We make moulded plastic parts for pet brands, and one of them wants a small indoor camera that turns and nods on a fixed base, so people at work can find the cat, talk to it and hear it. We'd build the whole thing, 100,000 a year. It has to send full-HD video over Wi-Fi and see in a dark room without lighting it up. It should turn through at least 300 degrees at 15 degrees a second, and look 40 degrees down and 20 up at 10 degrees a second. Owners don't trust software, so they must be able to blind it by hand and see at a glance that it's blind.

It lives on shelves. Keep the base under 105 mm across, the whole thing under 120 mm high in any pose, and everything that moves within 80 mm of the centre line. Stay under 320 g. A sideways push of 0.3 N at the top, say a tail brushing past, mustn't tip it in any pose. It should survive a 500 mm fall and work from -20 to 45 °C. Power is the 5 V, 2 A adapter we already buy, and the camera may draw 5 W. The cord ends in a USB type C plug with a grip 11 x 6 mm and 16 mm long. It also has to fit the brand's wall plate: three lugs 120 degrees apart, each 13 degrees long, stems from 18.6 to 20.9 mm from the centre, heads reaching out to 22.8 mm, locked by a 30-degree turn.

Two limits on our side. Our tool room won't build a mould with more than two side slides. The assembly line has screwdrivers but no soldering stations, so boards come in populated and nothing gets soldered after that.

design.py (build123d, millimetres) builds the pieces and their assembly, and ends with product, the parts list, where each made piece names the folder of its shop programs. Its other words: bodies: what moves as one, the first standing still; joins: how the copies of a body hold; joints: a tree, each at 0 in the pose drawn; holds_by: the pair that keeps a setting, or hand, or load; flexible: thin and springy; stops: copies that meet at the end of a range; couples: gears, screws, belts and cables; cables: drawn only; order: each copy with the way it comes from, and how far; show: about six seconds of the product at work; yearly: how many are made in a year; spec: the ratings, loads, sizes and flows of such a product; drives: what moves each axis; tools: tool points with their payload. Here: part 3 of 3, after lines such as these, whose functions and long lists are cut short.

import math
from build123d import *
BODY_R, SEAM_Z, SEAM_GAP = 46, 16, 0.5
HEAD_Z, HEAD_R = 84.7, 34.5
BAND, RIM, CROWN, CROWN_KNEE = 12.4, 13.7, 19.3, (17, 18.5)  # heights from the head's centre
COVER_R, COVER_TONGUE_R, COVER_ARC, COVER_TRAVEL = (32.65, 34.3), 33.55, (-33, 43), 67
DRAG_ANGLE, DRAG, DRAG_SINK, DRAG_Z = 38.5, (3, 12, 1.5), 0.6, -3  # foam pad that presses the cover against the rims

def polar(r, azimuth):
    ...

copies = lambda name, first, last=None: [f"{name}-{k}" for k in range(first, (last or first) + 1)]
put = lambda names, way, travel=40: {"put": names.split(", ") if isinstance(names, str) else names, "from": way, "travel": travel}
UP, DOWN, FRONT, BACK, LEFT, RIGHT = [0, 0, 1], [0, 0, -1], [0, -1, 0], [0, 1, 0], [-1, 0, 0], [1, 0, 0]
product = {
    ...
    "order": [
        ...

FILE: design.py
        {"group": "deck", "steps": [{"put": ["Deck-1"]}, put("Pan wheel-1", UP, 10), put("Thrust ring-1", UP, 10), put("@inlet", UP, 10), put(copies("Screw", 5, 6), UP, 20)]},
        put("@deck", DOWN, 20), put("Retainer-1", DOWN, 20), put(copies("Screw", 7, 8), DOWN, 20),
        # the supply lead is now plugged in and pressed into its fork, on the open underside of the deck; the dish carries no wire
        put("Dish-1", DOWN, 25), put(copies("Screw", 1, 4), DOWN, 20), put(copies("Foot", 1, 4), DOWN, 10),
        put("Head bowl-1", UP), put(copies("Neck screw", 1, 2), UP),
        {"group": "window", "steps": [{"put": ["Window-1"]}, {"group": "ring", "steps": [{"put": ["Lens ring-1"]}, put("Lens pane-1", FRONT, 10)]}, put("@ring", BACK, 60),
                                      put("Light pipe-1", BACK, 60), put("Cover pad-1", [*polar(1, DRAG_ANGLE), 0], 10)]},
        put("@window", UP), put("Screw-25", UP),
        {"group": "wall", "steps": [{"put": ["Head wall-1"]}, put("Speaker-1", FRONT, 70), {"put": ["Aerial-1"], "path": [[10, 0, 0], [0, 0, 30]]}]},
        put("@wall", UP), put("Screw-26", UP),
        {"group": "main", "steps": [{"put": ["Main board-1"]}, put("Processor-1", BACK, 10), put("Lens holder-1", FRONT, 20), put(copies("Screw", 17, 18), BACK, 15),
                                    put("Lens-1", FRONT, 20)]},
        {"group": "light", "steps": [{"put": ["Light board-1"]}, put("Microphone-1", FRONT, 10), put("Microphone boot-1", FRONT, 10), put("Light barrier-1", FRONT, 10)]},
        {"group": "camera", "steps": [{"put": ["Head chassis-1"]}, put("@main", BACK, 30), put(copies("Screw", 19, 20), BACK, 15), put("Thermal pad-1", BACK, 10),
                                      put("Heat spreader-1", BACK, 10), put(copies("Screw", 21, 22), BACK, 15), put(copies("Thermal pad", 2, 3), UP, 10),
                                      put("@light", FRONT, 15), put(copies("Screw", 23, 24), FRONT, 15)]},
        {"put": ["@camera"], "path": [[0, 5.5, 0], [0, 0, 35]]}, put(copies("Screw", 15, 16), UP),
        {"group": "cap", "steps": [{"put": ["Cap-1"]}, put("Cap liner-1", DOWN, 25)]}, put("Privacy cover-1", UP), put("@cap", UP, 25),
        put("Cord plug-1", BACK, 15),
    ],
    "show": [
        {"move": {"privacy cover": COVER_TRAVEL}, "seconds": 1},
        {"light": True, "seconds": 0.3},
        {"move": {"pan": -70}, "seconds": 1.2},  # one motor at a time, as the control runs them
        {"move": {"tilt": 35}, "seconds": 0.7},
        {"move": {"pan": 110}, "seconds": 2},
        {"move": {"tilt": -22}, "seconds": 1},
        {"move": {"pan": 0}, "seconds": 1.3},
        {"move": {"tilt": 0}, "seconds": 0.5},
    ],
    "spec": {"size": [2 * BODY_R, None, HEAD_Z + CROWN], "grams": 276, "volts": 5, "watts": 5, "celsius": [-20, 45], "drop_mm": 500},
}
